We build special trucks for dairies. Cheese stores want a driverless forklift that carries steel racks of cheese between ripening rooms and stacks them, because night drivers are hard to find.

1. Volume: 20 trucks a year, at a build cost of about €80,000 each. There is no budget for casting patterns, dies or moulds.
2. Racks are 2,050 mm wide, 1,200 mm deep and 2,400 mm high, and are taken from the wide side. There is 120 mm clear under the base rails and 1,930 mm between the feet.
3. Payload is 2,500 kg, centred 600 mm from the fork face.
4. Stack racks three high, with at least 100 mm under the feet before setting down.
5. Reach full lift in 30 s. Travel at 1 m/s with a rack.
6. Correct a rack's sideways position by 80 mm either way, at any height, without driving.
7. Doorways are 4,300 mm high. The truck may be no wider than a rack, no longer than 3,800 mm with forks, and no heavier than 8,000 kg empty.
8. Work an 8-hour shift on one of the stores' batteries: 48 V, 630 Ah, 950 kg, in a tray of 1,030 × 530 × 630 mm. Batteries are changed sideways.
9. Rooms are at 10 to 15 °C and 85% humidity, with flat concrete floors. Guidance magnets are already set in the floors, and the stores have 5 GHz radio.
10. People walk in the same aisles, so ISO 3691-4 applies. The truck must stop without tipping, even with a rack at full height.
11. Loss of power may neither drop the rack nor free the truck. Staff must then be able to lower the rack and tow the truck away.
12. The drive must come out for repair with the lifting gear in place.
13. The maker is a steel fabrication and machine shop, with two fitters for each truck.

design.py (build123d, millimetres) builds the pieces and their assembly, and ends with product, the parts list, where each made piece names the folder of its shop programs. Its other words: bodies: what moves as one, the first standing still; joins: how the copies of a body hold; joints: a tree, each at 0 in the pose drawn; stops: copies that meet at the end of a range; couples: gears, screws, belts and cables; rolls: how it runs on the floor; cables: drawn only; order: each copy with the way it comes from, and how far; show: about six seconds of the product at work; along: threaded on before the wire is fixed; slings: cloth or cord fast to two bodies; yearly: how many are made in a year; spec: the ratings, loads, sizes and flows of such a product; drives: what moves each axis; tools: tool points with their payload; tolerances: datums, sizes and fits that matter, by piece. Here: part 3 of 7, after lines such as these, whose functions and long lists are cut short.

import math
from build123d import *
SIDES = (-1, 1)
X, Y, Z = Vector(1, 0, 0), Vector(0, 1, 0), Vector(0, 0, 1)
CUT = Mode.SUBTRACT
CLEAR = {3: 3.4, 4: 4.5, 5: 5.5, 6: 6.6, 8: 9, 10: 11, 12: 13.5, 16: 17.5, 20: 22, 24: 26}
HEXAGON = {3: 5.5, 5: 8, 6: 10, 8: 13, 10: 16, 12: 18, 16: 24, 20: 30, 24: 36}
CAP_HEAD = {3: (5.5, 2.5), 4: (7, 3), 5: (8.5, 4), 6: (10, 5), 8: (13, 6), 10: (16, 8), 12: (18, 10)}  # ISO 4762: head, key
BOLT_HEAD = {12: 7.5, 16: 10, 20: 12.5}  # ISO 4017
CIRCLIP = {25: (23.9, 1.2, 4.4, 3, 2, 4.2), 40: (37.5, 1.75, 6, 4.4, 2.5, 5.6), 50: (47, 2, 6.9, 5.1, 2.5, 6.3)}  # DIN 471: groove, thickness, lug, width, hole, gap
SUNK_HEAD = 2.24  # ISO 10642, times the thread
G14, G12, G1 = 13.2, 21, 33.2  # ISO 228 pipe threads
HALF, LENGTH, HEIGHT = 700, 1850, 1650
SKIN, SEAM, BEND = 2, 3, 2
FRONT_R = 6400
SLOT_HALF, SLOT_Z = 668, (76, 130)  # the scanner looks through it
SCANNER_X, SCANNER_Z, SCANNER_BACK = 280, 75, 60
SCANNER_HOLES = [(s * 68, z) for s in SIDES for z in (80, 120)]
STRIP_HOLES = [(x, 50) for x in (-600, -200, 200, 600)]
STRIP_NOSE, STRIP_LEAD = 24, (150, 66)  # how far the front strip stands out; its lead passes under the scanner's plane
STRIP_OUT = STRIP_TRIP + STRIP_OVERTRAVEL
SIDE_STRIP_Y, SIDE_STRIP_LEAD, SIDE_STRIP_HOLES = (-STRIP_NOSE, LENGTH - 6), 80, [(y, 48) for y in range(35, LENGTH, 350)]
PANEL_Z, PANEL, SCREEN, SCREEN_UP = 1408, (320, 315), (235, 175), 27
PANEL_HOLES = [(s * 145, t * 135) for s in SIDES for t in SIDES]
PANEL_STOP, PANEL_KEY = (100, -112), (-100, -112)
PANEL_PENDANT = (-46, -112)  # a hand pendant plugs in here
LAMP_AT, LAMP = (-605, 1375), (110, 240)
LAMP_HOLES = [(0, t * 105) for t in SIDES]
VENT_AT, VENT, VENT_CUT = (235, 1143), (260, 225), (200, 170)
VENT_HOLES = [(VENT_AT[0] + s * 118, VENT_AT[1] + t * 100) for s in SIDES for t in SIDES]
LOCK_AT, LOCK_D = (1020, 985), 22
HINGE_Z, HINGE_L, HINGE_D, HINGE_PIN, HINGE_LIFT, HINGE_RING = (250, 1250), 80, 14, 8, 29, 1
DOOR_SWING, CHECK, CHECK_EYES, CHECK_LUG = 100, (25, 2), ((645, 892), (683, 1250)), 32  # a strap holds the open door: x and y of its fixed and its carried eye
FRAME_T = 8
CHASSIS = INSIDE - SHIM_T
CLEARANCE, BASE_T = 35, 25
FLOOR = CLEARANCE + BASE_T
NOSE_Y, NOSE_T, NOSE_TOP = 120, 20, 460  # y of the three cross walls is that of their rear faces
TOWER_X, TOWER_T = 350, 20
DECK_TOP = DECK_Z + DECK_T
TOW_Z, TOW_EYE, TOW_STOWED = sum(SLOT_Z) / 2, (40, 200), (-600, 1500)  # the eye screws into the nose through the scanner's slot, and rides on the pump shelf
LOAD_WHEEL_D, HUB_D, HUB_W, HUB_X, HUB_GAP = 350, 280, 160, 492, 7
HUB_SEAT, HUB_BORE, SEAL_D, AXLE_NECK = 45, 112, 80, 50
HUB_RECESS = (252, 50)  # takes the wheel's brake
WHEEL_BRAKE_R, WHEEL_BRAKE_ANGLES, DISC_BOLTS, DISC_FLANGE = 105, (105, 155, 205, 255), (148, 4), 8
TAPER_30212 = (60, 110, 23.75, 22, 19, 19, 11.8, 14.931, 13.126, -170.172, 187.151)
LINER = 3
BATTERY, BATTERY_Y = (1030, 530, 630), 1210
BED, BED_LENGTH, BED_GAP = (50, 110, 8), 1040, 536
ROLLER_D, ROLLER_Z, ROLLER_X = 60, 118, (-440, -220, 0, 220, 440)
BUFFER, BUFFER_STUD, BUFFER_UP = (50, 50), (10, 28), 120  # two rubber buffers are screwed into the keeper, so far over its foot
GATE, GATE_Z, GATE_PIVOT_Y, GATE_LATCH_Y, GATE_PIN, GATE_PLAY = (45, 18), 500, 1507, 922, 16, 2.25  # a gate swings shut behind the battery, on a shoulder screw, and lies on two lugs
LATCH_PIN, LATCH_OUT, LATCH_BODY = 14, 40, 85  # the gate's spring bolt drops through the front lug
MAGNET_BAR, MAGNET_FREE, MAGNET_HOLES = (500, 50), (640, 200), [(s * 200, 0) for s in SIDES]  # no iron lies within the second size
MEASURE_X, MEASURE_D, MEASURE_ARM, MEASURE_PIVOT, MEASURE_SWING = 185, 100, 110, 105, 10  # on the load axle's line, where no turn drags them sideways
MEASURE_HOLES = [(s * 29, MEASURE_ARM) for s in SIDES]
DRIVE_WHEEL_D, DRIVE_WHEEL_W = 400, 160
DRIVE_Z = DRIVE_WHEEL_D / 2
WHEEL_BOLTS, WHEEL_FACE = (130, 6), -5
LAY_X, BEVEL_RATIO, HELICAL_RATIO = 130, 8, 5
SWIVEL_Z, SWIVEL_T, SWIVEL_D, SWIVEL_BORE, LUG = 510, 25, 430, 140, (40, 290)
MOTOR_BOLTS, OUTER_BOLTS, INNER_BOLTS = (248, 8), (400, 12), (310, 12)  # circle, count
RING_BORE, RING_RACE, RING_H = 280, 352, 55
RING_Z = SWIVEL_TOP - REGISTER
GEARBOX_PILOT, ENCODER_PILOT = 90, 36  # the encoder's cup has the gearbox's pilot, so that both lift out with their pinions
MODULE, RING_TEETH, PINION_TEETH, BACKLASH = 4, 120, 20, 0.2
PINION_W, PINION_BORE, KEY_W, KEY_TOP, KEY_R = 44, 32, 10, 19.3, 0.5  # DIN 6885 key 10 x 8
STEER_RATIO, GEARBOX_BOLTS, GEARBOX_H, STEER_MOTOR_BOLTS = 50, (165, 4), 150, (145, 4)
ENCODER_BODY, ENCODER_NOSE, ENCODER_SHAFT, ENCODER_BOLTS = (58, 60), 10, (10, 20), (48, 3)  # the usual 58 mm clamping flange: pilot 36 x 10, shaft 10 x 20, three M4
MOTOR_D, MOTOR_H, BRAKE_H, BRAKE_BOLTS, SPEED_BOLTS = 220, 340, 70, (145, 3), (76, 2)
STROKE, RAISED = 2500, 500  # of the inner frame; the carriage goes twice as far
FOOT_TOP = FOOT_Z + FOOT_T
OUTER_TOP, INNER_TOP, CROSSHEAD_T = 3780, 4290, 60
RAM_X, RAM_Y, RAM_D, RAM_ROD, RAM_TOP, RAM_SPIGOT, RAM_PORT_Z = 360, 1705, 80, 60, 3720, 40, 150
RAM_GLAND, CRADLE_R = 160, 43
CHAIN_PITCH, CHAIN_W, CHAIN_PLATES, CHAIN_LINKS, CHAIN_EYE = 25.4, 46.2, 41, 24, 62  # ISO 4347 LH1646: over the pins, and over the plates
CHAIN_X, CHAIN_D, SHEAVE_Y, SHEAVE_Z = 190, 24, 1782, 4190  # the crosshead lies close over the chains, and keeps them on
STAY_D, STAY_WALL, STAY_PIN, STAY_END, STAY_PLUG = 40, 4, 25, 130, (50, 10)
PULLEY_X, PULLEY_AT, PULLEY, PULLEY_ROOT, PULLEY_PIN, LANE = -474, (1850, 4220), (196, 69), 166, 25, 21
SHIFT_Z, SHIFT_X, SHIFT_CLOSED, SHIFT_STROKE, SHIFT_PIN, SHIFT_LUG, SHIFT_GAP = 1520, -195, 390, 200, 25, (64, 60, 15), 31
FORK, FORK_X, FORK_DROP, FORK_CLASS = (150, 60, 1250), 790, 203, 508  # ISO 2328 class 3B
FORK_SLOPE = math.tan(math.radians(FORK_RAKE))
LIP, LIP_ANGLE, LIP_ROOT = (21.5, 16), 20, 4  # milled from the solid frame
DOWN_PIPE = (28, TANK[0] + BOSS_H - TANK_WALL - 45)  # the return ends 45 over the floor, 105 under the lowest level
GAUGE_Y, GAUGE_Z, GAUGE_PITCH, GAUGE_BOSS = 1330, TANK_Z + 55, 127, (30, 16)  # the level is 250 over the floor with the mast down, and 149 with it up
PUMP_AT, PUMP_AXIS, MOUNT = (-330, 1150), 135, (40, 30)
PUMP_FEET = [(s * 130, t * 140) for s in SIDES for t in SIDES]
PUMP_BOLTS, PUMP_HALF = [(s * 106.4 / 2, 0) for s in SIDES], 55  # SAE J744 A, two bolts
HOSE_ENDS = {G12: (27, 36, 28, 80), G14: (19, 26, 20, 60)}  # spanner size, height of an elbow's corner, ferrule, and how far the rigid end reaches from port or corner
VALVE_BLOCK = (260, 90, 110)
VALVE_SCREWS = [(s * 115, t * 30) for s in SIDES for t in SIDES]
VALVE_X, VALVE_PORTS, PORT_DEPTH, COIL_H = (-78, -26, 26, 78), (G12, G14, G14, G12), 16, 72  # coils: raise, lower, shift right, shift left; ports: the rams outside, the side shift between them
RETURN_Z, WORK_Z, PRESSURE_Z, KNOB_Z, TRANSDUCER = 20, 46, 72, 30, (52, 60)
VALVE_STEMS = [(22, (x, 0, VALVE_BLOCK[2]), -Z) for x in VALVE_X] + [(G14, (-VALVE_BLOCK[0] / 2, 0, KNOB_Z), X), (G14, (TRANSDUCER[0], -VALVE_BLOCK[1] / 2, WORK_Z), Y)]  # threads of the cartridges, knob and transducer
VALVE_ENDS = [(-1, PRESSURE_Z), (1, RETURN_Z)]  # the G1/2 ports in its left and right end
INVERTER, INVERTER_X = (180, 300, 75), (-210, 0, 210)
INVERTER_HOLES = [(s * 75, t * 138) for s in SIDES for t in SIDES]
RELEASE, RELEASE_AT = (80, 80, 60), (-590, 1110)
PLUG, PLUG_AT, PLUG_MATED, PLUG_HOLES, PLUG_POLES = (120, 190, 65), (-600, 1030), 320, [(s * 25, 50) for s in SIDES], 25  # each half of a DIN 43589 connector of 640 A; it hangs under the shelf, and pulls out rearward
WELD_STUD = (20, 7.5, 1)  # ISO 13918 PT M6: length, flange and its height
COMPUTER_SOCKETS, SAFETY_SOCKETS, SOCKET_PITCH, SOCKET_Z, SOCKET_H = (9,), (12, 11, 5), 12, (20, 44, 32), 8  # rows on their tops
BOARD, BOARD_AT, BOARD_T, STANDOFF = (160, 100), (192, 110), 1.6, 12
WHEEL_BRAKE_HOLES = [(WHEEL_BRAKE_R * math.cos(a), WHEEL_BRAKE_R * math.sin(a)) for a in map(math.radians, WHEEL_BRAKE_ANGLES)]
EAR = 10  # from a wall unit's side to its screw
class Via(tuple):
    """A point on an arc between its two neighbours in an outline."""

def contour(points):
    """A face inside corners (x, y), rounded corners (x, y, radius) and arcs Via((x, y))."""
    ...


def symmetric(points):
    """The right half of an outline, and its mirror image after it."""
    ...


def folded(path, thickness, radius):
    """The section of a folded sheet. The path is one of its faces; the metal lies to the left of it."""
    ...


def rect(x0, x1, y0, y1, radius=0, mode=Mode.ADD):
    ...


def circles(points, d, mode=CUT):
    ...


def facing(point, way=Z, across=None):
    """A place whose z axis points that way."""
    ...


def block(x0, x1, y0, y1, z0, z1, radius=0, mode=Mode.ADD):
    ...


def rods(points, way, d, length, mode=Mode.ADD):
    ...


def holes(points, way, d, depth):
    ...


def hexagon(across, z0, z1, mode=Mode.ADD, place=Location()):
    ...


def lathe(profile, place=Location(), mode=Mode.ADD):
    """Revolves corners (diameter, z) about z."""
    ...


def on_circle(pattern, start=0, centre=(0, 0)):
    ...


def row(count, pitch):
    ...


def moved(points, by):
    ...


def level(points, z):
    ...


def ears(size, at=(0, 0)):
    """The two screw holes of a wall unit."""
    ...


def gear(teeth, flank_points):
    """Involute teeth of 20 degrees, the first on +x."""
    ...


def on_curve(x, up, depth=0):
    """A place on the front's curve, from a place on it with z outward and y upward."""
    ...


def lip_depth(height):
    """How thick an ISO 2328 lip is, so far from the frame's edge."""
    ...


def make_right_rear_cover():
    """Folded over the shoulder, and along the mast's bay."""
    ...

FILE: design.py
def make_left_rear_cover():
    with BuildPart() as cover:
        add(mirror(make_right_rear_cover(), Plane.YZ, mode=Mode.PRIVATE))
    return cover.part


# ================================================================ standard parts
def cap_screw(d, length):
    head, key = CAP_HEAD[d]
    with BuildPart() as screw:
        lathe([(0, -length), (d, -length), (d, 0), (head, 0), (head, 0.9 * d), (head - 0.2 * d, d), (0, d)])
        hexagon(key, 0.45 * d, d, CUT)
    return screw.part


def button_screw(length):
    with BuildPart() as screw:  # M6
        lathe([(0, -length), (6, -length), (6, 0), (10.5, 0), (10.5, 0.5), Via((8.4, 2.2)), (4.8, 3.3), (0, 3.3)])
        hexagon(4, 1.2, 3.3, CUT)
    return screw.part


def sunk_screw(d, length):
    with BuildPart() as screw:
        lathe([(0, -length), (d, -length), (d, d * (1 - SUNK_HEAD) / 2), (d * SUNK_HEAD, 0), (0, 0)])
        hexagon(5, -3, 0, CUT)
    return screw.part


def hexagon_bolt(d, length):
    with BuildPart() as bolt:
        hexagon(HEXAGON[d], 0, BOLT_HEAD[d])
        rods([(0, 0, 0)], -Z, d, length)
    return bolt.part


def set_screw(d, length):
    with BuildPart() as screw:
        lathe([(0, -length), (0.8 * d, -length), (d, 0.1 * d - length), (d, 0), (0, 0)])
        hexagon(d / 2, -0.6 * d, 0, CUT)
    return screw.part


def nut(d, across, height):
    with BuildPart() as part:
        hexagon(across, 0, height)
        holes([(0, 0, 0)], Z, d, height)
    return part.part


def ring(bore, outside, height):
    with BuildPart() as part:
        lathe([(bore, 0), (outside, 0), (outside, height), (bore, height)])
    return part.part


def circlip(d):
    groove, thickness, lug, width, hole, gap = CIRCLIP[d]
    inner, across = groove / 2, gap / 2 + hole
    with BuildPart() as clip:
        with BuildSketch() as flat:
            with Locations((0, 0.2 * width)):
                Circle(inner + 0.8 * width)
            with Locations((-across, -0.6 * inner), (across, -0.6 * inner)):
                Rectangle(2 * hole, inner + lug, align=(Align.CENTER, Align.MAX))
            Circle(inner + lug, mode=Mode.INTERSECT)
            Circle(inner, mode=CUT)
            Rectangle(gap, inner + 2 * lug, align=(Align.CENTER, Align.MAX), mode=CUT)
            fillet(flat.vertices(), 0.15 * width)
            down = math.sqrt((inner + lug - hole) ** 2 - across**2)
            circles([(-across, -down), (across, -down)], hole)
        extrude(amount=thickness)
    return clip.part


def clevis_pin(d, grip):
    groove = CIRCLIP[d][0]
    with BuildPart() as pin:
        lathe([(0, 5), (d + 10, 5), (d + 10, 0), (d, 0), (d, -grip), (groove, -grip), (groove, -grip - 1.3), (d, -grip - 1.3), (d, -grip - 5), (d - 2, -grip - 6), (0, -grip - 6)])
    return pin.part


def make_dowel():
    with BuildPart() as pin:
        lathe([(0, 0), (12.8, 0), (16, 1.6), (16, 48.4), (12.8, 50), (0, 50)])
    return pin.part


def taper_cup(size):
    _, outside, _, _, cup, _, _, angle, _, apex, _ = size
    slope, standing = math.tan(math.radians(angle)), (Align.CENTER, Align.CENTER, Align.MIN)
    with BuildPart() as part:
        Cylinder(outside / 2, cup, align=standing)
        fillet(part.edges().filter_by(GeomType.CIRCLE).sort_by(Axis.Z)[0], 1.5)
        Cone(0.04 - apex * slope, 0.04 + (cup - apex) * slope, cup, align=standing, mode=CUT)
    return part.part


def taper_cone(size):
    """With its rollers and their cage."""
    bore, outside, total, width, _, count, roller, angle, lean, apex, reach = size
    half, long = math.radians(angle - lean), 0.68 * width
    low, high = total - 0.87 * width, total - 0.19 * width
    r_low, r_high = ((z - apex) * math.tan(math.radians(lean) - half) + 0.05 for z in (low, high))
    cage, flare = (bore + outside) / 4 + 0.2 * roller, 0.41 * width * math.tan(math.radians(lean))
    with BuildPart() as part:
        with Locations((0, 0, (low + high) / 2)):
            Cone(cage - flare, cage + flare, 0.82 * width)
            Cone(cage - flare - 0.12 * roller, cage + flare - 0.12 * roller, 0.82 * width, mode=CUT)
        with Locations(*[Rot(0, 0, 360 * k / count) * Pos(0, 0, apex) * Rot(0, lean, 0) * Pos(0, 0, reach) for k in range(count)]):
            Cone((reach - long / 2) * math.tan(half), (reach + long / 2) * math.tan(half), long)
        with BuildSketch(Plane.XZ):
            Polygon((bore / 2, total - width), (r_low + 0.12 * roller, total - width), (r_low + 0.12 * roller, low), (r_low, low), (r_high, high),
                    (r_high + 0.35 * roller, high), (r_high + 0.35 * roller, total), (bore / 2, total), align=None)
        revolve(axis=Axis.Z)
        fillet(part.edges().filter_by(GeomType.CIRCLE).group_by(Axis.Z)[-1].sort_by(SortBy.RADIUS)[0], 2)
    return part.part


def inner_race(bore, land, track, width):
    with BuildPart() as part:
        lathe([(bore + 2, 0), (land, 0), (land, 0.25 * width), (track, 0.25 * width), (track, 0.75 * width), (land, 0.75 * width), (land, width), (bore + 2, width), (bore, width - 1), (bore, 1)])
    return part.part


def outer_race(land, track, outside, width, z0, z1):
    low, high = 0.25 * width - 0.05, 0.75 * width + 0.05
    with BuildPart() as part:
        lathe([(land, z0), (outside - 2, z0), (outside, z0 + 1), (outside, z1 - 1), (outside - 2, z1), (land, z1), (land, high), (track + 0.1, high), (track + 0.1, low), (land, low)])
    return part.part


def tyre(bore, outside, width):
    with BuildPart() as part:
        lathe([(bore, 0), (outside - 16, 0), (outside, 10, 12), (outside, width - 10, 12), (outside - 16, width), (bore, width)])
    return part.part


def make_axle_nut():
    with BuildPart() as part:  # KM10
        lathe([(AXLE_NECK, 0), (61, 0), (70, 3), (70, 11), (AXLE_NECK, 11)])
        with PolarLocations(35, 4):
            Box(5, 6, 30, mode=CUT)
    return part.part


def make_rubber_mount():
    d, height = MOUNT
    with BuildPart() as mount:
        lathe([(0, -10), (8, -10), (8, 0), (d, 0), (d, height), (8, height), (8, height - 13), (0, height - 13)])
    return mount.part


def make_suction_fitting():
    with BuildPart() as fitting:
        rods([(0, 0, 0)], -Z, G1, 12)
        hexagon(41, 0, 12)
        rods([(0, 0, 12)], Z, G1, 28)
        holes([(0, 0, -12)], Z, 22, 52)
    return fitting.part


def hose_end(port, corner=0, angle=0):
    """A stud in the port at z = 0, with the hose's swivel nut and crimped ferrule. At the corner it turns toward +x by that angle."""
    across, _, ferrule, reach = HOSE_ENDS[port]
    run, bore = Pos(0, 0, corner) * Rot(0, angle, 0), 0.5 * port
    with BuildPart() as fitting:
        rods([(0, 0, 0)], -Z, port, 12)
        hexagon(across, 0, max(corner - 20, 12))
        if angle:
            rods([(0, 0, 0)], Z, port + 2, corner + port / 2 + 1)
        lathe([(0, 0), (port, 0), (port, 0.55 * reach), (ferrule, 0.55 * reach), (ferrule, reach), (0, reach)], run)
        hexagon(across, 0.28 * reach, 0.52 * reach, place=run)
        holes([(0, 0, -12)], Z, bore, corner + 12 + bore / 2)
        holes([run.position], Plane(run).z_dir, bore - 1, reach)
    return fitting.part


ELBOW = (30, 16)  # its nipple ends so far toward -x, at this height


def make_hose_elbow():
    reach, height = ELBOW
    with BuildPart() as elbow:
        rods([(0, 0, 0)], -Z, G14, 12)
        hexagon(19, 0, height + 10)
        rods([(0, 0, height)], -X, G14, reach)
        holes([(0, 0, -12)], Z, 6, height + 16)
        holes([(0, 0, height)], -X, 5, reach)
    return elbow.part


def pillar(thread, across, height):
    with BuildPart() as part:
        hexagon(across, 0, height)
        holes([(0, 0, 0)], Z, thread, 16)
        holes([(0, 0, height)], -Z, thread, 16)
    return part.part


def make_pillar_stud():
    length, flange, height = WELD_STUD
    with BuildPart() as stud:
        lathe([(0, 0), (flange, 0), (flange, height), (5.3, height), (5.3, 2), (6, 2), (6, length - 0.6), (4.8, length), (0, length)])
    return stud.part


def make_board_standoff():
    with BuildPart() as part:
        hexagon(HEXAGON[3], 0, STANDOFF)
        rods([(0, 0, 0)], -Z, 3, 5)
        holes([(0, 0, STANDOFF)], -Z, 3, 8)
    return part.part


# ================================================================ bought drive units; z is the floor's, the steering axis is z
AXLE = facing((0, 0, DRIVE_Z), X)
CUP_X = (70, 195)  # the backs of the wheel shaft's bearings
GEAR_Z, CROWN = (426, 462), (72, 112)  # helical stage; radii of the crown wheel
SPLINE_GRIP = 0.02


def make_gearbox_housing():
    seat = TAPER_30212[1]
    with BuildPart() as case:
        lathe([(0, 30), (144, 30), (144, 88), (240, 95), (260, 105), (260, 185), (150, 228), (0, 228)], AXLE)
        block(95, 185, -55, 55, DRIVE_Z + 90, 415, 20)
        rods([(LAY_X, 0, 410)], Z, 240, 84)
        lathe([(0, 410), (120, 410), (150, 470), (274, 476), (274, SWIVEL_Z), (SWIVEL_BORE - 0.06, SWIVEL_Z), (SWIVEL_BORE - 0.06, SWIVEL_Z + 10), (0, SWIVEL_Z + 10)])
        lathe([(0, 30), (seat, 30), (seat, CUP_X[0]), (98, CUP_X[0]), (98, 105), (236, 110), (236, 178), (98, 186), (98, CUP_X[1]), (seat, CUP_X[1]), (seat, 222), (0, 222)], AXLE, CUT)
        lathe([(0, 300), (40, 300), (40, 330), (30.1, 330), (30.1, 425.8), (222, 425.8), (222, 462.2), (30.1, 462.2), (30.1, 487), (0, 487)], Pos(LAY_X, 0, 0), CUT)
        lathe([(0, 425.8), (52, 425.8), (52, 462.2), (40.1, 462.2), (40.1, SWIVEL_Z + 10), (0, SWIVEL_Z + 10)], mode=CUT)
        holes(level(on_circle(MOTOR_BOLTS, 22.5), SWIVEL_Z), -Z, 12, 25)
    return case.part


def make_wheel_shaft():
    """With the crown wheel."""
    shoulder = CUP_X[0] - TAPER_30212[2]
    with BuildPart() as shaft:
        lathe([(0, WHEEL_FACE - 15), (79.94, WHEEL_FACE - 15), (79.94, WHEEL_FACE), (164, WHEEL_FACE), (164, 22), (70, 22), (70, shoulder), (60, shoulder), (60, 156), (2 * CROWN[0], 156),
               (2 * CROWN[0], LAY_X + 12), (2 * CROWN[1], LAY_X + 17), (2 * CROWN[1], 172), (60, 176), (60, 221), (0, 221)], AXLE)
        holes([(WHEEL_FACE, y, DRIVE_Z + z) for y, z in on_circle(WHEEL_BOLTS)], X, 16, 27)
    return shaft.part


def make_layshaft():
    """The bevel pinion below, the helical wheel above."""
    wheel = 2 * LAY_X * HELICAL_RATIO / (HELICAL_RATIO + 1) - 1
    with BuildPart() as shaft:
        lathe([(0, DRIVE_Z + CROWN[0]), (22, DRIVE_Z + CROWN[0]), (32, DRIVE_Z + CROWN[1]), (30, DRIVE_Z + CROWN[1] + 2), (30, GEAR_Z[0]), (wheel, GEAR_Z[0]), (wheel, GEAR_Z[1]), (30, GEAR_Z[1]), (30, 486), (0, 486)])
    return shaft.part


def make_input_pinion():
    d = 2 * LAY_X / (HELICAL_RATIO + 1)
    with BuildPart() as pinion:
        lathe([(0, GEAR_Z[0]), (d, GEAR_Z[0]), (d, GEAR_Z[1]), (40, GEAR_Z[1]), (40, SWIVEL_Z + 9), (0, SWIVEL_Z + 9)])
        hexagon(24, 470, SWIVEL_Z + 9, CUT)  # the spline
    return pinion.part


def make_wheel_centre():
    half = DRIVE_WHEEL_W / 2
    with BuildPart() as wheel:
        lathe([(80, WHEEL_FACE - 20), (280, WHEEL_FACE - 20), (306, -half), (330, -half), (330, half), (306, half), (290, WHEEL_FACE), (80, WHEEL_FACE)])
        holes(level(on_circle(WHEEL_BOLTS), WHEEL_FACE), -Z, CLEAR[16], 20)
    return wheel.part


def make_ring_gear():
    """The slewing ring's outer ring; z = 0 lies on the swivel plate."""
    with BuildPart() as part:
        with BuildSketch(Plane.XY.offset(2)):
            add(gear(RING_TEETH, 3))
        extrude(amount=40)
        rods([(0, 0, 0)], Z, 450, 45)
        lathe([(0, 0), (RING_RACE + 2, 0), (RING_RACE + 2, 17), (RING_RACE + 22.1, 27), (RING_RACE + 2, 37), (RING_RACE + 2, 45), (0, 45)], mode=CUT)
        holes(level(on_circle(OUTER_BOLTS, 15), 0), Z, 12, 30)
    return part.part


def make_ring_inner():
    with BuildPart() as part:
        lathe([(RING_BORE, 10), (RING_RACE, 10), (RING_RACE, 16.05), (RING_RACE + 21.9, 27), (RING_RACE, 37.95), (RING_RACE, RING_H - 1), (RING_RACE - 2, RING_H), (RING_BORE, RING_H)])
        holes(level(on_circle(INNER_BOLTS, 15), RING_H), -Z, 12, 30)
    return part.part


MOTOR_STUDS = on_circle((196, 12), 240)[:3]


def make_traction_stator():
    """z = 0 is the flange's face."""
    pilot = SWIVEL_BORE - 0.06
    with BuildPart() as motor:
        lathe([(35.1, -10), (pilot, -10), (pilot, 0), (274, 0), (274, 20), (MOTOR_D - 10, 20), (MOTOR_D - 10, 60), (MOTOR_D, 60), (MOTOR_D, MOTOR_H - 50), (MOTOR_D - 4, MOTOR_H - 50), (MOTOR_D - 4, MOTOR_H),
               (35.1, MOTOR_H), (35.1, 290.1), (170, 290.1), (170, 262), (121, 262), (121, 78), (170, 78), (170, 49.9), (35.1, 49.9)])
        holes(level(on_circle(MOTOR_BOLTS, 22.5), 0), Z, CLEAR[12], 20)
        holes(level(on_circle(BRAKE_BOLTS, 90), MOTOR_H), -Z, 8, 20)
        rods(level(MOTOR_STUDS, MOTOR_H), Z, 16, 25)
    return motor.part


def make_traction_rotor():
    brake = MOTOR_H + BRAKE_H
    with BuildPart() as rotor:
        lathe([(0, -15), (35, -15), (35, 50), (50, 50), (50, 78), (120, 78), (120, 262), (50, 262), (50, 290), (35, 290), (35, MOTOR_H), (24, MOTOR_H), (24, brake - 5), (12, brake - 5), (12, brake + 25), (0, brake + 25)])
        hexagon(24 + SPLINE_GRIP, -60, -15)
        hexagon(26 + SPLINE_GRIP, MOTOR_H, MOTOR_H + 32)
    return rotor.part


def make_brake_magnet():
    with BuildPart() as brake:
        lathe([(126, 0), (165, 0), (165, BRAKE_H - 3), (159, BRAKE_H), (42, BRAKE_H), (42, 16), (126, 16)])
        holes(level(on_circle(BRAKE_BOLTS, 90), 0), Z, CLEAR[8], BRAKE_H)
        holes(level(on_circle(SPEED_BOLTS), BRAKE_H), -Z, 6, 12)
    return brake.part


def make_brake_disc():
    with BuildPart() as disc:
        lathe([(0, 0.3), (122, 0.3), (122, 15.7), (40, 15.7), (40, 30), (0, 30)])
        hexagon(26, 0, 30, CUT)
    return disc.part


def make_traction_encoder():
    with BuildPart() as case:
        lathe([(20.1, 0), (92, 0), (92, 4), (58, 4), (58, 42), (54, 44), (0, 44), (0, 30), (30, 30), (30, 19.9), (20.1, 19.9)])
        holes(level(on_circle(SPEED_BOLTS), 0), Z, CLEAR[6], 4)
    return case.part


def make_encoder_hub():
    with BuildPart() as hub:
        lathe([(12, 0), (20, 0), (20, 20), (28, 20), (28, 29.9), (0, 29.9), (0, 27), (12, 27)])
    return hub.part


def make_steering_encoder():
    """z = 0 is the flange's face."""
    (d, height), pilot = ENCODER_BODY, ENCODER_PILOT - 0.04
    with BuildPart() as case:
        lathe([(10.1, -ENCODER_NOSE), (pilot - 1, -ENCODER_NOSE), (pilot, 0.5 - ENCODER_NOSE), (pilot, 0), (d, 0), (d, height - 2), (d - 4, height), (0, height), (0, 30), (30, 30), (30, 19.9), (10.1, 19.9)])
        holes(level(on_circle(ENCODER_BOLTS, 60), 0), Z, 4, 8)
    return case.part


def make_encoder_shaft():
    d, end = ENCODER_SHAFT[0] - 0.02, -ENCODER_NOSE - ENCODER_SHAFT[1]
    with BuildPart() as shaft:
        lathe([(0, end), (d, end), (d, 20), (28, 20), (28, 29.9), (0, 29.9)])
        block(4, 6, -5, 5, end, end + 18, mode=CUT)  # the set screw's flat
    return shaft.part


def motor_flange(z0, z1):
    extrude(Pos(0, 0, z0) * contour([(*p, 20) for p in on_circle((184, 4))]), z1 - z0, dir=Z)


def make_steering_gearbox():
    """z = 0 lies on the deck."""
    with BuildPart() as case:
        block(-72, 72, -72, 72, 0, 15, 14)
        motor_flange(GEARBOX_H - 16, GEARBOX_H)
        lathe([(0, -12), (GEARBOX_PILOT - 2, -12), (GEARBOX_PILOT - 0.04, -11), (GEARBOX_PILOT - 0.04, 0), (120, 0), (120, GEARBOX_H), (0, GEARBOX_H)])
        lathe([(0, -12), (45.1, -12), (45.1, 39.9), (92, 39.9), (92, 90.2), (42, 90.2), (42, 110.1), (24.1, 110.1), (24.1, GEARBOX_H), (0, GEARBOX_H)], mode=CUT)
        holes(level(on_circle(GEARBOX_BOLTS, 45), 0), Z, CLEAR[10], 15)
        holes(level(on_circle(STEER_MOTOR_BOLTS), GEARBOX_H), -Z, 8, 16)
    return case.part


KEY = (11, 19, 36)  # from and to across the shaft, length


def make_steering_output():
    end, d = RING_Z + 1 - DECK_TOP, PINION_BORE - 0.02
    shoulder = end - 1 + PINION_W
    with BuildPart() as shaft:
        lathe([(12, end), (d - 1, end), (d, end + 0.5), (d, shoulder), (45, shoulder), (45, 40), (90, 40), (90, 90), (0, 90), (0, end + 28), (12, end + 28)])
        block(KEY[0], 20, -KEY_W / 2, KEY_W / 2, end + 3, end + 3 + KEY[2], mode=CUT)
    return shaft.part


def make_key():
    with BuildPart() as key:
        block(*KEY[:2], 0.01 - KEY_W / 2, KEY_W / 2 - 0.01, 0, KEY[2], KEY_R)
    return key.part


def make_steering_input():
    with BuildPart() as sun:
        lathe([(0, 90.3), (40, 90.3), (40, 110), (24, 110), (24, GEARBOX_H - 1), (0, GEARBOX_H - 1)])
        hexagon(14, GEARBOX_H - 32, GEARBOX_H, CUT)
    return sun.part


def make_steering_stator():
    with BuildPart() as motor:
        motor_flange(0, 12)
        lathe([(0, 0), (118, 0), (118, 200), (100, 200), (100, 235), (94, 238), (0, 238)])
        with BuildSketch(Plane(Rot(0, 0, 45) * Pos(0, 0, 130))):
            rect(-30, 30, -85, -50, 5)
        extrude(amount=60)  # terminal box
        lathe([(0, 0), (20.1, 0), (20.1, 29.9), (67, 29.9), (67, 170.1), (20.1, 170.1), (20.1, 200), (0, 200)], mode=CUT)
        holes(level(on_circle(STEER_MOTOR_BOLTS), 0), Z, CLEAR[8], 12)
    return motor.part


def make_steering_rotor():
    with BuildPart() as rotor:
        lathe([(0, 0), (20, 0), (20, 30), (66, 30), (66, 170), (20, 170), (20, 198), (0, 198)])
        hexagon(14 + SPLINE_GRIP, -30, 0)
    return rotor.part


def make_wheel_brake():
    """Magnet, springs and pressure plates; z is the hub's."""
    with BuildPart() as brake:
        lathe([(176, -HUB_GAP), (244, -HUB_GAP), (244, 46), (240, 48), (176, 48), (176, 40), (222, 40), (222, 30), (176, 30)])
        holes(level(WHEEL_BRAKE_HOLES, -HUB_GAP), Z, 8, 18)
    return brake.part


def make_wheel_brake_disc():
    floor = HUB_RECESS[1]
    with BuildPart() as disc:
        lathe([(128, floor), (128, floor - DISC_FLANGE), (164, floor - DISC_FLANGE), (164, 30.3), (220, 30.3), (220, 39.7), (172, 39.7), (172, floor)])
        holes(level(on_circle(DISC_BOLTS, 45), floor), -Z, CLEAR[8], DISC_FLANGE)
    return disc.part


def make_measuring_bracket():
    """Holds the arm's pivot and its spring; z is the floor's, the wheel stands on the origin."""
    y = MEASURE_ARM
    with BuildPart() as bracket:
        block(-38, 38, y - 14, y + 14, FOOT_TOP, FOOT_TOP + 6, 5)
        block(-20, 12.9, y - 14, y + 14, FOOT_TOP + 6, MEASURE_PIVOT + 15, 3)
        lathe([(0, 12), (10, 12), (10, 19.1), (16, 19.1), (16, 21), (0, 21)], facing((0, y, MEASURE_PIVOT), X))
        holes(level(MEASURE_HOLES, FOOT_TOP), Z, CLEAR[6], 6)
    return bracket.part

def make_measuring_arm():
    """With the encoder."""
    r, y, z = MEASURE_D / 2, MEASURE_ARM, MEASURE_PIVOT
    with BuildPart() as arm:
        with BuildSketch(Plane.YZ.offset(13)):
            add(contour([(y + 13, z - 13, 12), (y + 13, z + 13, 12), (y - 45, z + 13), (0, r + 20), (0, r - 15), (y - 40, z - 13)]))
            circles([(y, z)], 10.1)
        extrude(amount=6)
        rods([(13, 0, r)], X, 44, 42)
        lathe([(0, 13), (10.1, 13), (10.1, 29.9), (20, 29.9), (20, 35.1), (0, 35.1)], facing((0, 0, r), X), CUT)
    return arm.part


def make_measuring_wheel():
    with BuildPart() as wheel:
        lathe([(0, -10), (MEASURE_D, -10, 3), (MEASURE_D, 10, 3), (10, 10), (10, 30), (19, 30), (19, 35), (0, 35)])
    return wheel.part


# ================================================================ bought mast parts
PISTON_H = 60


def make_ram_barrel():
    """z = 0 stands on the mast's foot; the port faces +x."""
    top, port = RAM_TOP - FOOT_TOP, RAM_PORT_Z - FOOT_TOP
    with BuildPart() as barrel:
        lathe([(0, -32), (RAM_SPIGOT - 2, -32), (RAM_SPIGOT, -31), (RAM_SPIGOT, 0), (RAM_D, 0), (RAM_D, top - 3), (RAM_D - 6, top), (RAM_ROD + 0.1, top), (RAM_ROD + 0.1, top - RAM_GLAND),
               (68, top - RAM_GLAND), (68, port + 30), (10, port + 30), (10, port - 5), (0, port - 5)])
        holes([(RAM_D / 2, 0, port)], -X, G12, 16)
        holes([(RAM_D / 2, 0, port)], -X, 8, RAM_D / 2)
    return barrel.part


def make_ram_rod():
    """z = 0 lies under the crosshead."""
    piston = RAM_TOP - RAM_GLAND - (STROKE - RAISED) - INNER_TOP
    with BuildPart() as rod:
        lathe([(0, piston - PISTON_H), (67.9, piston - PISTON_H), (67.9, piston), (RAM_ROD, piston), (RAM_ROD, 0), (20, 0), (20, -40), (0, -40)])
    return rod.part


def make_stay_fork():
    """The pin lies along x, the M24 shank along z."""
    with BuildPart() as fork:
        with BuildSketch(Plane.YZ):
            add(contour([(28, 0), (28, 65), (18, 85), (-18, 85), (-28, 65), (-28, 0), Via((0, -28))]))
            circles([(0, 0)], STAY_PIN + 0.2)
        extrude(amount=22.5, both=True)
        block(-TOWER_T / 2 - 0.5, TOWER_T / 2 + 0.5, -30, 30, -30, 60, mode=CUT)
        rods([(0, 0, 85)], Z, 24, STAY_END - 85 + 40)
    return fork.part


def make_chain_anchor():
    """z = 0 is the face of the plate that it hangs in."""
    with BuildPart() as anchor:
        rods([(0, 0, -100)], Z, 24, 130)
        block(-CHAIN_W / 2, CHAIN_W / 2, -14, 14, 30, CHAIN_EYE + 12, 3)
        block(-9, 9, -14, 14, CHAIN_EYE - 13, CHAIN_EYE + 12, mode=CUT)
        holes([(-CHAIN_W / 2, 0, CHAIN_EYE)], X, 9.5, CHAIN_W)
    return anchor.part


def make_leaf_chain():
    """The length next to an anchor, which never meets the sheave; the rest is under "cables"."""
    r, pins = CHAIN_D / 2, [CHAIN_EYE + k * CHAIN_PITCH for k in range(CHAIN_LINKS + 1)]
    with BuildPart() as chain:
        for first, half in ((0, 8.9), (1, CHAIN_PLATES / 2)):
            with BuildSketch(Plane.YZ):
                circles([(0, z) for z in pins[first:]], CHAIN_D, Mode.ADD)
                rect(3 - r, r - 3, pins[first], pins[-1])
            extrude(amount=half, both=True)
        rods([(-CHAIN_W / 2, 0, z) for z in pins], X, 9.5, CHAIN_W)
    return chain.part


def make_pulley_bolt():
    shoulder = PULLEY[1] + 1
    with BuildPart() as bolt:  # ISO 7379; z = 0 lies on the hanger
        lathe([(0, -27), (20, -27), (20, 0), (PULLEY_PIN, 0), (PULLEY_PIN, shoulder), (36, shoulder), (36, shoulder + 16), (0, shoulder + 16)])
        hexagon(12, shoulder + 6, shoulder + 16, CUT)
    return bolt.part


def make_dog_screw():
    with BuildPart() as screw:  # ISO 4028 M12 x 25
        lathe([(0, -25), (8.5, -25), (8.5, -19), (12, -19), (12, 0), (0, 0)])
        hexagon(6, -7, 0, CUT)
    return screw.part


def make_grease_nipple():
    with BuildPart() as nipple:  # DIN 71412 A M6
        lathe([(0, -5.5), (6, -5.5), (6, 0), (4.4, 3), (4.4, 6.5), (6.5, 7.5), (4.8, 10), (0, 10)])
        hexagon(7, 0, 3)
    return nipple.part


def make_towing_eye():
    """z = 0 is its collar's face."""
    d, reach = TOW_EYE
    with BuildPart() as eye:
        lathe([(0, -NOSE_T), (21, -NOSE_T), (24, 1.5 - NOSE_T), (24, 0), (d, 0), (d, 12), (28, 24), (28, reach - 30), (0, reach - 30)])
        with Locations(facing((0, 0, reach), X)):
            Torus(35, 10)
    return eye.part


def make_gate_screw():
    shoulder = GATE[1] + GATE_PLAY
    with BuildPart() as screw:  # ISO 7379; z = 0 lies on the lug
        lathe([(0, -18), (12, -18), (12, 0), (GATE_PIN, 0), (GATE_PIN, shoulder), (24, shoulder), (24, shoulder + 11), (0, shoulder + 11)])
        hexagon(8, shoulder + 5, shoulder + 11, CUT)
    return screw.part


def make_latch_body():
    """z = 0 lies on the gate. The spring presses on a collar of the bolt."""
    grip = GATE[1] - 2
    with BuildPart() as body:
        lathe([(0, -grip), (22, -grip), (22, 0), (24, 0), (24, LATCH_BODY), (0, LATCH_BODY)])
        hexagon(27, 0, 10)
        holes([(0, 0, -grip)], Z, LATCH_PIN + 0.1, grip + LATCH_BODY)
        holes([(0, 0, 5)], Z, 20, LATCH_OUT + 7)
    return body.part


def make_latch_bolt():
    tip, neck = -GATE[1] - LATCH_OUT, LATCH_BODY + 1
    with BuildPart() as bolt:
        lathe([(0, tip), (LATCH_PIN - 4, tip), (LATCH_PIN, tip + 5), (LATCH_PIN, 5), (19.5, 5), (19.5, 10), (LATCH_PIN, 10), (LATCH_PIN, neck), (20, neck), (20, neck + 16), (40, neck + 22, 4), (40, neck + 34, 6), (0, neck + 34)])
    return bolt.part


def cylinder_eye(x, way):
    half = (SHIFT_GAP - 1) / 2
    rods([(x, 0, -half)], Z, 50, 2 * half)
    block(x, x + way * 39, -20, 20, -half, half)
    holes([(x, 0, -half)], Z, SHIFT_PIN + 0.2, 2 * half)


SHIFT_PORTS, SHIFT_BOSS = (62, 280), 47


def make_shift_barrel():
    """The rear pin is the z axis, the rod points to +x, the ports face up."""
    with BuildPart() as barrel:
        lathe([(0, 35), (69, 35), (73, 37), (73, 348), (69, 350), (36.1, 350), (36.1, 282), (63, 282), (63, 47), (0, 47)], facing((0, 0, 0), X))
        cylinder_eye(0, 1)
        rods([(x, 0, SHIFT_BOSS - 14) for x in SHIFT_PORTS], Z, 22, 14)
        holes([(x, 0, SHIFT_BOSS) for x in SHIFT_PORTS], -Z, G14, 13)
    return barrel.part


def make_shift_rod():
    with BuildPart() as rod:
        lathe([(0, 47), (62.9, 47), (62.9, 82), (36, 82), (36, SHIFT_CLOSED - 35), (0, SHIFT_CLOSED - 35)], facing((0, 0, 0), X))
        cylinder_eye(SHIFT_CLOSED, -1)
    return rod.part


def make_fork():
    """y = 0 lies on the fork frame, z = 0 under the blade."""
    width, t, length = FORK
    low, high, nose = FORK_DROP, FORK_DROP + FORK_CLASS, LIP[1] - 3
    root, tip, top = -LIP[0] - 0.5, -lip_depth(nose) - 0.5, t + length * FORK_SLOPE
    with BuildPart() as fork:
        with BuildSketch(Plane.YZ):
            add(contour([(0, 0, 55), (t + length / 2, length / 2 * FORK_SLOPE), (t + length, top - 14), (t + length, top, 10), (t, t, 20), (t, high + 10), (t - 25, high + 40), (-48, high + 40, 8), (-48, high - nose), (tip, high - nose, 2), (root, high),
                         (0, high), (0, low - 2), (root, low - 2), (tip - 0.7, low + nose, 2), (-46, low + nose), (-46, low - 30, 8), (0, low - 40)]))
        extrude(amount=width / 2, both=True)
        holes([(0, -LIP[0] / 2, high)], Z, CLEAR[12], 40)
    return fork.part


# ================================================================ bought hydraulic and electric units
def make_pump_motor():
    """z = 0 lies on the rubber mounts, the shaft along x."""
    with BuildPart() as motor:
        lathe([(0, -200), (200, -200), (228, -185), (228, -150), (236, -150), (236, 150), (228, 150), (228, 185), (170, 200), (0, 200)], facing((0, 0, PUMP_AXIS), X))
        for x in (PUMP_FEET[0][0], PUMP_FEET[-1][0]):
            block(x - 22, x + 22, -160, 160, 0, 10, 8)
            block(x - 15, x + 15, -70, 70, 10, 50)
        block(-190, -90, -45, 45, PUMP_AXIS + 100, PUMP_AXIS + 140, 6)
        holes(level(PUMP_FEET, 0), Z, CLEAR[8], 10)
        holes([(200, y, PUMP_AXIS) for y, _ in PUMP_BOLTS], -X, 10, 24)
        holes([(200, 0, PUMP_AXIS)], -X, 82.6, 8)  # SAE A pilot
        holes([(200, 0, PUMP_AXIS)], -X, 16, 36)  # the splined end of its shaft
    return motor.part


def make_gear_pump():
    """z = 0 is its flange; suction at the end, pressure toward +y."""
    with BuildPart() as pump:
        block(-65, 65, -45, 45, 0, 14, 30)
        rods([(0, 0, 0)], -Z, 82.5, 6)
        rods([(0, 0, 0)], -Z, 15.9, 32)  # SAE A shaft of 9 teeth
        block(-42, 42, -PUMP_HALF, PUMP_HALF, 14, 125, 16)
        holes(level(PUMP_BOLTS, 0), Z, CLEAR[10], 14)
        holes([(0, 0, 125)], -Z, G1, 20)
        holes([(0, PUMP_HALF, 70)], -Y, G12, 16)
    return pump.part


def make_valve_bank():
    """Pressure enters at the left, the return leaves at the right, and a gallery joins both rams. The test port and the relief valve face -y."""
    length, width, height = VALVE_BLOCK
    with BuildPart() as body:
        Box(length, width, height, align=(Align.CENTER, Align.CENTER, Align.MIN))
        hexagon(17, 0, 26, place=facing((0, -width / 2, WORK_Z), -Y))
        hexagon(27, 0, 40, place=facing((VALVE_X[0], -width / 2, WORK_Z), -Y))
        holes(level(VALVE_SCREWS, 0), Z, CLEAR[8], height)
        for s, z in VALVE_ENDS:
            holes([(s * length / 2, 0, z)], -s * X, G12, PORT_DEPTH)
        for x, port in zip(VALVE_X, VALVE_PORTS):
            holes([(x, width / 2, WORK_Z)], -Y, port, PORT_DEPTH)
        for d, mouth, way in VALVE_STEMS:
            holes([mouth], way, d, PORT_DEPTH)
        holes([(x, width / 2, WORK_Z) for x in VALVE_X[::3]], -Y, 10, width / 2)
        holes([(VALVE_X[0] - 6, 0, WORK_Z)], X, 12, VALVE_X[3] - VALVE_X[0] + 12)
    return body.part


def make_valve_coil():
    with BuildPart() as coil:
        hexagon(27, 0, 10)
        rods([(0, 0, 0)], -Z, 22, 12)
        lathe([(0, 10), (38, 10), (38, COIL_H - 10), (20, COIL_H - 10), (20, COIL_H), (0, COIL_H)])
    return coil.part


def make_lowering_knob():
    with BuildPart() as knob:
        hexagon(19, 0, 10)
        rods([(0, 0, 0)], -Z, G14, 12)
        lathe([(0, 10), (12, 10), (12, 24), (36, 24), (36, 40, 4), (0, 40)])
    return knob.part


def make_pressure_transducer():
    with BuildPart() as transducer:
        hexagon(22, 0, 10)
        rods([(0, 0, 0)], -Z, G14, 12)
        lathe([(0, 10), (22, 10), (22, TRANSDUCER[1] - 12), (12, TRANSDUCER[1] - 12), (12, TRANSDUCER[1]), (0, TRANSDUCER[1])])
    return transducer.part


def tank_cap(d, height):
    lathe([(0, -20), (G1, -20), (G1, 0), (46, 0), (46, 12), (d, 16), (d, height, 8), (0, height)])


def make_return_filter():
    with BuildPart() as part:
        tank_cap(96, 170)
        lathe([(DOWN_PIPE[0] - 4, -DOWN_PIPE[1]), (DOWN_PIPE[0], -DOWN_PIPE[1]), (DOWN_PIPE[0], -20), (DOWN_PIPE[0] - 4, -20)])
        rods([(0, 0, 50)], -X, 34, 56)
        holes([(-56, 0, 50)], X, G12, 16)
    return part.part


def make_breather():
    with BuildPart() as part:
        tank_cap(70, 60)
    return part.part


def make_drain_plug():
    with BuildPart() as plug:  # DIN 908
        lathe([(0, -16), (G1 - 3, -16), (G1, -14.5), (G1, 0), (39, 0), (39, 5), (0, 5)])
        hexagon(17, -4, 5, CUT)
    return plug.part


def make_level_gauge():
    """z = 0 lies on its bosses; y is up."""
    with BuildPart() as gauge:
        block(-17, 17, -GAUGE_PITCH / 2 - 17, GAUGE_PITCH / 2 + 17, 0, 22, 16)
        holes([(0, y, 0) for y in row(2, GAUGE_PITCH)], Z, 12.4, 22)
        holes([(0, -GAUGE_PITCH / 2, 11)], Y, 8, GAUGE_PITCH)
    return gauge.part


def make_gauge_bolt():
    """Hollow: it lets the oil into the sight tube."""
    with BuildPart() as bolt:
        hexagon(17, 0, 6)
        rods([(0, 0, 0)], -Z, 12, 36)
        holes([(0, 0, -36)], Z, 5, 28)
        holes([(0, -6, -11)], Y, 4, 12)
    return bolt.part


def make_battery_buffer():
    """z = 0 lies on the keeper."""
    (d, height), (stud, length) = BUFFER, BUFFER_STUD
    with BuildPart() as buffer:
        lathe([(0, -length), (stud, -length), (stud, 0), (d, 0), (d, height, 3), (0, height)])
    return buffer.part


def make_battery_tray():
    length, width, height = BATTERY
    with BuildPart() as part:
        block(-length / 2, length / 2, -width / 2, width / 2, 0, height, 6)
        block(6 - length / 2, length / 2 - 6, 6 - width / 2, width / 2 - 6, 6, height, mode=CUT)
        holes([(-length / 2, s * 150, height - 28) for s in SIDES], X, 30, length)  # lifting eyes
    return part.part


CELLS, CELL_H = (6, 4), 560
CELL = ((BATTERY[0] - 12) / CELLS[0], (BATTERY[1] - 12) / CELLS[1])
CELL_AT = [((i - 2.5) * CELL[0], (j - 1.5) * CELL[1]) for j in range(CELLS[1]) for i in range(CELLS[0])[::1 - 2 * (j % 2)]]


def make_battery_cells():
    """24 cells with their filler caps, linked in series."""
    with BuildPart() as cells:
        block(6 - BATTERY[0] / 2, BATTERY[0] / 2 - 6, 6 - BATTERY[1] / 2, BATTERY[1] / 2 - 6, 6, CELL_H - 20)
        with Locations(*level(CELL_AT, CELL_H - 10)):
            Box(CELL[0] - 4, CELL[1] - 4, 20)
        rods(level(CELL_AT, CELL_H), Z, 32, 22)
        for (x0, y0), (x1, y1) in zip(CELL_AT, CELL_AT[1:]):
            dx, dy = (x1 - x0) * 0.2, (y1 - y0) * 0.2
            block(x0 + dx - 11 * (not dx), x1 - dx + 11 * (not dx), y0 + dy - 11 * (not dy), y1 - dy + 11 * (not dy), CELL_H, CELL_H + 16, 10)
    return cells.part


def make_battery_roller():
    half = BED_GAP / 2
    with BuildPart() as roller:
        lathe([(10, -half), (20, -half), (20, 5 - half), (ROLLER_D, 5 - half), (ROLLER_D, half - 5), (20, half - 5), (20, half), (10, half), (10, half - 20), (0, half - 20), (0, 20 - half), (10, 20 - half)])
    return roller.part


def make_battery_plug():
    """The truck's half. z = 0 lies under the shelf; its leads leave at y = 0, and its shroud is open toward +y."""
    width, length, height = PLUG
    with BuildPart() as plug:
        block(-width / 2, width / 2, 0, length, -height, 0, 6)
        block(5 - width / 2, width / 2 - 5, PLUG_MATED - length, length, 5 - height, -5, mode=CUT)
        holes(level(PLUG_HOLES, 0), -Z, CLEAR[8], height)
    return plug.part


def make_battery_socket():
    """The battery's half, with its handle."""
    width, length, height = PLUG
    with BuildPart() as socket:
        block(5.2 - width / 2, width / 2 - 5.2, PLUG_MATED - length, length + 2, 5.2 - height, -5.2)
        block(-width / 2, width / 2, length + 2, PLUG_MATED, -height, -2, 6)
        with BuildSketch(Plane.XZ.offset(30 - PLUG_MATED)):
            rect(-width / 2, width / 2, -height - 48, 10 - height, 10)
            rect(12 - width / 2, width / 2 - 12, -height - 32, -height, 6, CUT)
        extrude(amount=22)
    return socket.part


def make_brake_release():
    """A box with a key switch in its lid."""
    with BuildPart() as box:
        add(wall_unit(RELEASE))
        lathe([(0, 0), (30, 0), (30, 7), (26, 9), (0, 9)], Pos(0, 0, RELEASE[2]))
    return box.part


def socket_rows(counts):
    return [(x, z) for count, z in zip(counts, SOCKET_Z) for x in row(count, SOCKET_PITCH)]


def wall_unit(size, terminals=0, fins=0, sockets=()):
    """A case on a flange with two ears; z = 0 lies on the wall, the terminals stand on its face."""
    width, height, depth = size
    with BuildPart() as unit:
        block(-width / 2 - 2 * EAR, width / 2 + 2 * EAR, -15, 15, 0, 4, 5)
        block(-width / 2, width / 2, -height / 2, height / 2, 0, depth, 4)
        holes(level(ears(size), 0), Z, CLEAR[6], 4)
        if terminals:
            with Locations((0, 0, depth + 5)):
                with GridLocations(width / (terminals + 0.5), height - 24, terminals, 2):
                    Cylinder(5, 10)
        if sockets:
            rods([(x, height / 2, z) for x, z in socket_rows(sockets)], Y, 10, SOCKET_H)
        if fins:
            with Locations((0, 0, depth)):
                with GridLocations(width / (fins + 1), 0, fins, 1):
                    Box(width / (fins + 1) / 2, 0.7 * height, 20, mode=CUT)
    return unit.part


INVERTER_STUDS = [(0, 60), (0, 20), (-50, -100), (0, -100), (50, -100)]  # B+, B-, U, V, W
INVERTER_SOCKET = 105


def make_inverter():
    width, height, depth = INVERTER
    with BuildPart() as unit:
        block(-width / 2, width / 2, -height / 2, height / 2, 0, 6, 6)
        block(-width / 2 + 4, width / 2 - 4, 24 - height / 2, height / 2 - 24, 6, depth - 15, 12)
        rods(level(INVERTER_STUDS, depth - 15), Z, 18, 15)
        block(-30, 30, INVERTER_SOCKET - 12, INVERTER_SOCKET + 12, depth - 15, depth, 4)
        holes(level(INVERTER_HOLES, 0), Z, CLEAR[6], 6)
    return unit.part


def grommet(way, wall):
    """Its flange lies on z = 0, and its lip springs out behind the wall."""
    width, height, radius = way
    with BuildPart() as part:
        for out, z0, z1, mode in ((LINER + 5, 0, 3, Mode.ADD), (LINER, -wall, 0, Mode.ADD), (LINER + 1.5, -wall - 2, -wall, Mode.ADD), (0, -wall - 2, 3, CUT)):
            block(-width / 2 - out, width / 2 + out, -height / 2 - out, height / 2 + out, z0, z1, radius + out, mode)
    return part.part


def make_scanner():
    """Hangs with its window down, and looks toward -y."""
    with BuildPart() as scanner:
        extrude(Pos(0, 0, 55) * contour([(-56, SCANNER_BACK), (-56, -52, 40), (56, -52, 40), (56, SCANNER_BACK)]), 80, dir=Z)
        block(-80, 80, SCANNER_BACK - 6, SCANNER_BACK, 68, 132)
        holes([(x, SCANNER_BACK, z) for x, z in SCANNER_HOLES], -Y, CLEAR[6], 6)
    return scanner.part


def make_scanner_window():
    with BuildPart() as hood:
        lathe([(0, 3), (72, 3, 4), (96, 55), (0, 55)])
    return hood.part


def make_contact_strip():
    """y = 0 lies on the skirt."""
    with BuildPart() as strip:
        with BuildSketch(Plane.XY.offset(CLEARANCE + 1)):
            add(contour(symmetric([(CHASSIS - 1, 0), (CHASSIS - 1, -STRIP_NOSE, 20)])))
        extrude(amount=SLOT_Z[0] - CLEARANCE - 3)
        holes([(x, 0, z) for x, z in STRIP_HOLES], -Y, CLEAR[6], 6)
        holes([(x, -6, z) for x, z in STRIP_HOLES], -Y, 13, 20)
    return strip.part


def make_side_strip():
    """z = 0 lies on the base plate's edge; x runs along the truck from its middle, y is the height."""
    middle, half = sum(SIDE_STRIP_Y) / 2, (SIDE_STRIP_Y[1] - SIDE_STRIP_Y[0]) / 2
    out, points = HALF + STRIP_OUT - CHASSIS, [(y - middle, z) for y, z in SIDE_STRIP_HOLES]
    with BuildPart() as strip:
        with BuildSketch(Plane.YZ):
            add(contour([(CLEARANCE + 1, 0), (FLOOR, 0), (FLOOR, out, 8), (CLEARANCE + 1, out, 8)]))
        extrude(amount=half, both=True)
        holes(level(points, 0), Z, CLEAR[6], 6)
        holes(level(points, 6), Z, 13, out)
    return strip.part


def make_magnet_bar():
    length, width = MAGNET_BAR
    with BuildPart() as bar:
        block(-length / 2, length / 2, -width / 2, width / 2, CLEARANCE, FLOOR, 4)
        holes(level(MAGNET_HOLES, FLOOR), -Z, 6, 13)
    return bar.part


PANE_ROOM = 1.5


def bezel(size, pane, up, screws):
    """A frame that lies on the curved front, screwed from behind."""
    block(-size[0] / 2, size[0] / 2, -size[1] / 2, size[1] / 2, -4, 13, 12)
    with Locations((0, 0, -FRONT_R)):
        Cylinder(FRONT_R, 2 * size[0], rotation=(0, 90, 0), mode=CUT)
    block(-pane[0] / 2 - PANE_ROOM, pane[0] / 2 + PANE_ROOM, up - pane[1] / 2 - PANE_ROOM, up + pane[1] / 2 + PANE_ROOM, 9, 13, 4, CUT)
    with Locations(*[on_curve(*p) for p in screws]):
        Cylinder(3, 20, mode=CUT)


def pane(size):
    with BuildPart() as glass:
        block(-size[0] / 2, size[0] / 2, -size[1] / 2, size[1] / 2, 0, 3, 3)
    return glass.part


def make_touch_panel():
    with BuildPart() as panel:
        bezel(PANEL, SCREEN, SCREEN_UP, PANEL_HOLES)
        block(-SCREEN[0] / 2 - 5, SCREEN[0] / 2 + 5, SCREEN_UP - SCREEN[1] / 2 - 5, SCREEN_UP + SCREEN[1] / 2 + 5, -55, 2, 5)
        holes(level([PANEL_STOP, PANEL_KEY], -5), Z, 56, 20)
        holes(level([PANEL_PENDANT], -5), Z, 36, 20)
    return panel.part


LENS = (60, 184)


def make_signal_lamp():
    with BuildPart() as lamp:
        bezel(LAMP, LENS, 0, LAMP_HOLES)
        rods([(0, 0, 2)], -Z, 24, 30)
    return lamp.part


def make_stop_button():
    with BuildPart() as body:
        lathe([(0, -13), (22, -13), (22, 0), (48, 0), (48, 1.5), (29.5, 1.5), (29.5, 11), (0, 11)])
    return body.part


def make_stop_head():
    with BuildPart() as head:
        lathe([(0, 11), (18, 11), (18, 20), (40, 20), (40, 39, 9), (0, 39)])
    return head.part


def make_key_switch():
    """With its key in."""
    with BuildPart() as switch:
        lathe([(0, -13), (22, -13), (22, 0), (30, 0), (30, 7), (26, 9), (0, 9)])
        extrude(Location(Plane.YZ) * Pos(0, 0, -1.2) * contour([(-4, 9), (4, 9), (4, 15), (11, 19, 4), (11, 36, 8), (-11, 36, 8), (-11, 19, 4), (-4, 15)]), 2.4, dir=X)
    return switch.part


def make_pendant_socket():
    """With its cap on."""
    with BuildPart() as socket:
        lathe([(0, -18), (22, -18), (22, 0), (28, 0), (28, 3), (20, 3), (20, 12, 2), (0, 12)])
    return socket.part


def make_stop_contacts():
    """The fixing ring with its contact block."""
    with BuildPart() as part:
        rods([(0, 0, -SKIN)], -Z, 29, 17)
        block(-10, 10, -19, 19, -47, -19, 2)
        holes([(0, 0, -SKIN)], -Z, 22, 13)
    return part.part


def make_filter_fan():
    """z = 0 lies on the cover; y is up."""
    (width, height), (a, b) = VENT, VENT_CUT
    with BuildPart() as fan:
        block(-width / 2, width / 2, -height / 2, height / 2, 0, 6, 8)
        block(2 - a / 2, a / 2 - 2, 2 - b / 2, b / 2 - 2, -70, 0, 6)
        with Locations((0, 0, 6)):
            with GridLocations(0, 17, 1, 9):
                Box(a - 16, 9, 30, mode=CUT)  # louvres
        lathe([(50, -70), (150, -70), (150, -9), (50, -9)], mode=CUT)
        holes(level(moved(VENT_HOLES, (-VENT_AT[0], -VENT_AT[1])), 0), Z, CLEAR[6], 6)
    return fan.part


TONGUE_Z = -SKIN - FRAME_T - 0.6


def make_lock_housing():
    with BuildPart() as lock:
        block(-18, 18, -62, 24, 0, 6, 14)
        rods([(0, 0, 0)], -Z, LOCK_D, SKIN + FRAME_T)
        holes([(0, 0, 6)], -Z, 14.1, 20)
    return lock.part


def make_lock_handle():
    with BuildPart() as handle:
        block(-11, 11, -56, 11, 6.2, 18, 9)
        rods([(0, 0, TONGUE_Z)], Z, 14, 7 - TONGUE_Z)
        block(-4, 4, -4, 4, TONGUE_Z - 3.8, TONGUE_Z)
        holes([(0, 0, TONGUE_Z - 4)], Z, 6, 13)
    return handle.part


def hinge_barrel(side):
    """Half a weld-on hinge, its axis along y and its welding land on z = 0; side -1 is the lower half."""
    long = (HINGE_L - HINGE_RING) / 2
    lathe([(0, 0), (HINGE_D, 0), (HINGE_D, long, 0.36 * HINGE_D), (0, long)], facing((0, side * HINGE_RING / 2, HINGE_D / 2), side * Y))
    block(-4.5, 4.5, side * 1, side * (long - 5), 0, 2.5)


def make_hinge_pin():
    tip = HINGE_LIFT + HINGE_RING
    with BuildPart() as half:
        hinge_barrel(-1)
        lathe([(0, 0), (HINGE_PIN, 0), (HINGE_PIN, tip - 1.2), (HINGE_PIN - 2.4, tip), (0, tip)], facing((0, -HINGE_RING / 2, HINGE_D / 2), Y))
    return half.part


def make_hinge_socket():
    with BuildPart() as half:
        hinge_barrel(1)
        holes([(0, 0, HINGE_D / 2)], Y, HINGE_PIN + 0.2, HINGE_LIFT + 1)
    return half.part


def make_hinge_ring():
    half = HINGE_RING / 2 - 0.02
    with BuildPart() as washer:
        lathe([(HINGE_PIN + 0.2, -half), (HINGE_D, -half), (HINGE_D, half), (HINGE_PIN + 0.2, half)], facing((0, 0, HINGE_D / 2), Y))
    return washer.part


def make_door_check():
    """Hangs in a loop behind the shut door, and is taut when that stands open. y = 0 lies between its eyelets."""
    (width, thickness), (fixed, carried), bend, loop = CHECK, map(Vector, CHECK_EYES), 10, 30
    pivot = Vector(HALF - SKIN - HINGE_D / 2, LENGTH + HINGE_D / 2)
    taut = (pivot + (carried - pivot).rotate(Axis.Z, DOOR_SWING) - fixed).length
    half = (carried - fixed).length / 2
    drop = (taut - 2 * half) / 2 + (4 - math.pi) * (bend + thickness / 2)
    with BuildPart() as strap:
        with BuildSketch(Plane.YZ):
            add(folded([(-half - 15, 0), (-loop, 0), (-loop, -drop), (loop, -drop), (loop, 0), (half + 15, 0)], thickness, bend))
        extrude(amount=width / 2, both=True)
        holes([(0, s * half, 0) for s in SIDES], Z, CLEAR[6], thickness)
    return strap.part
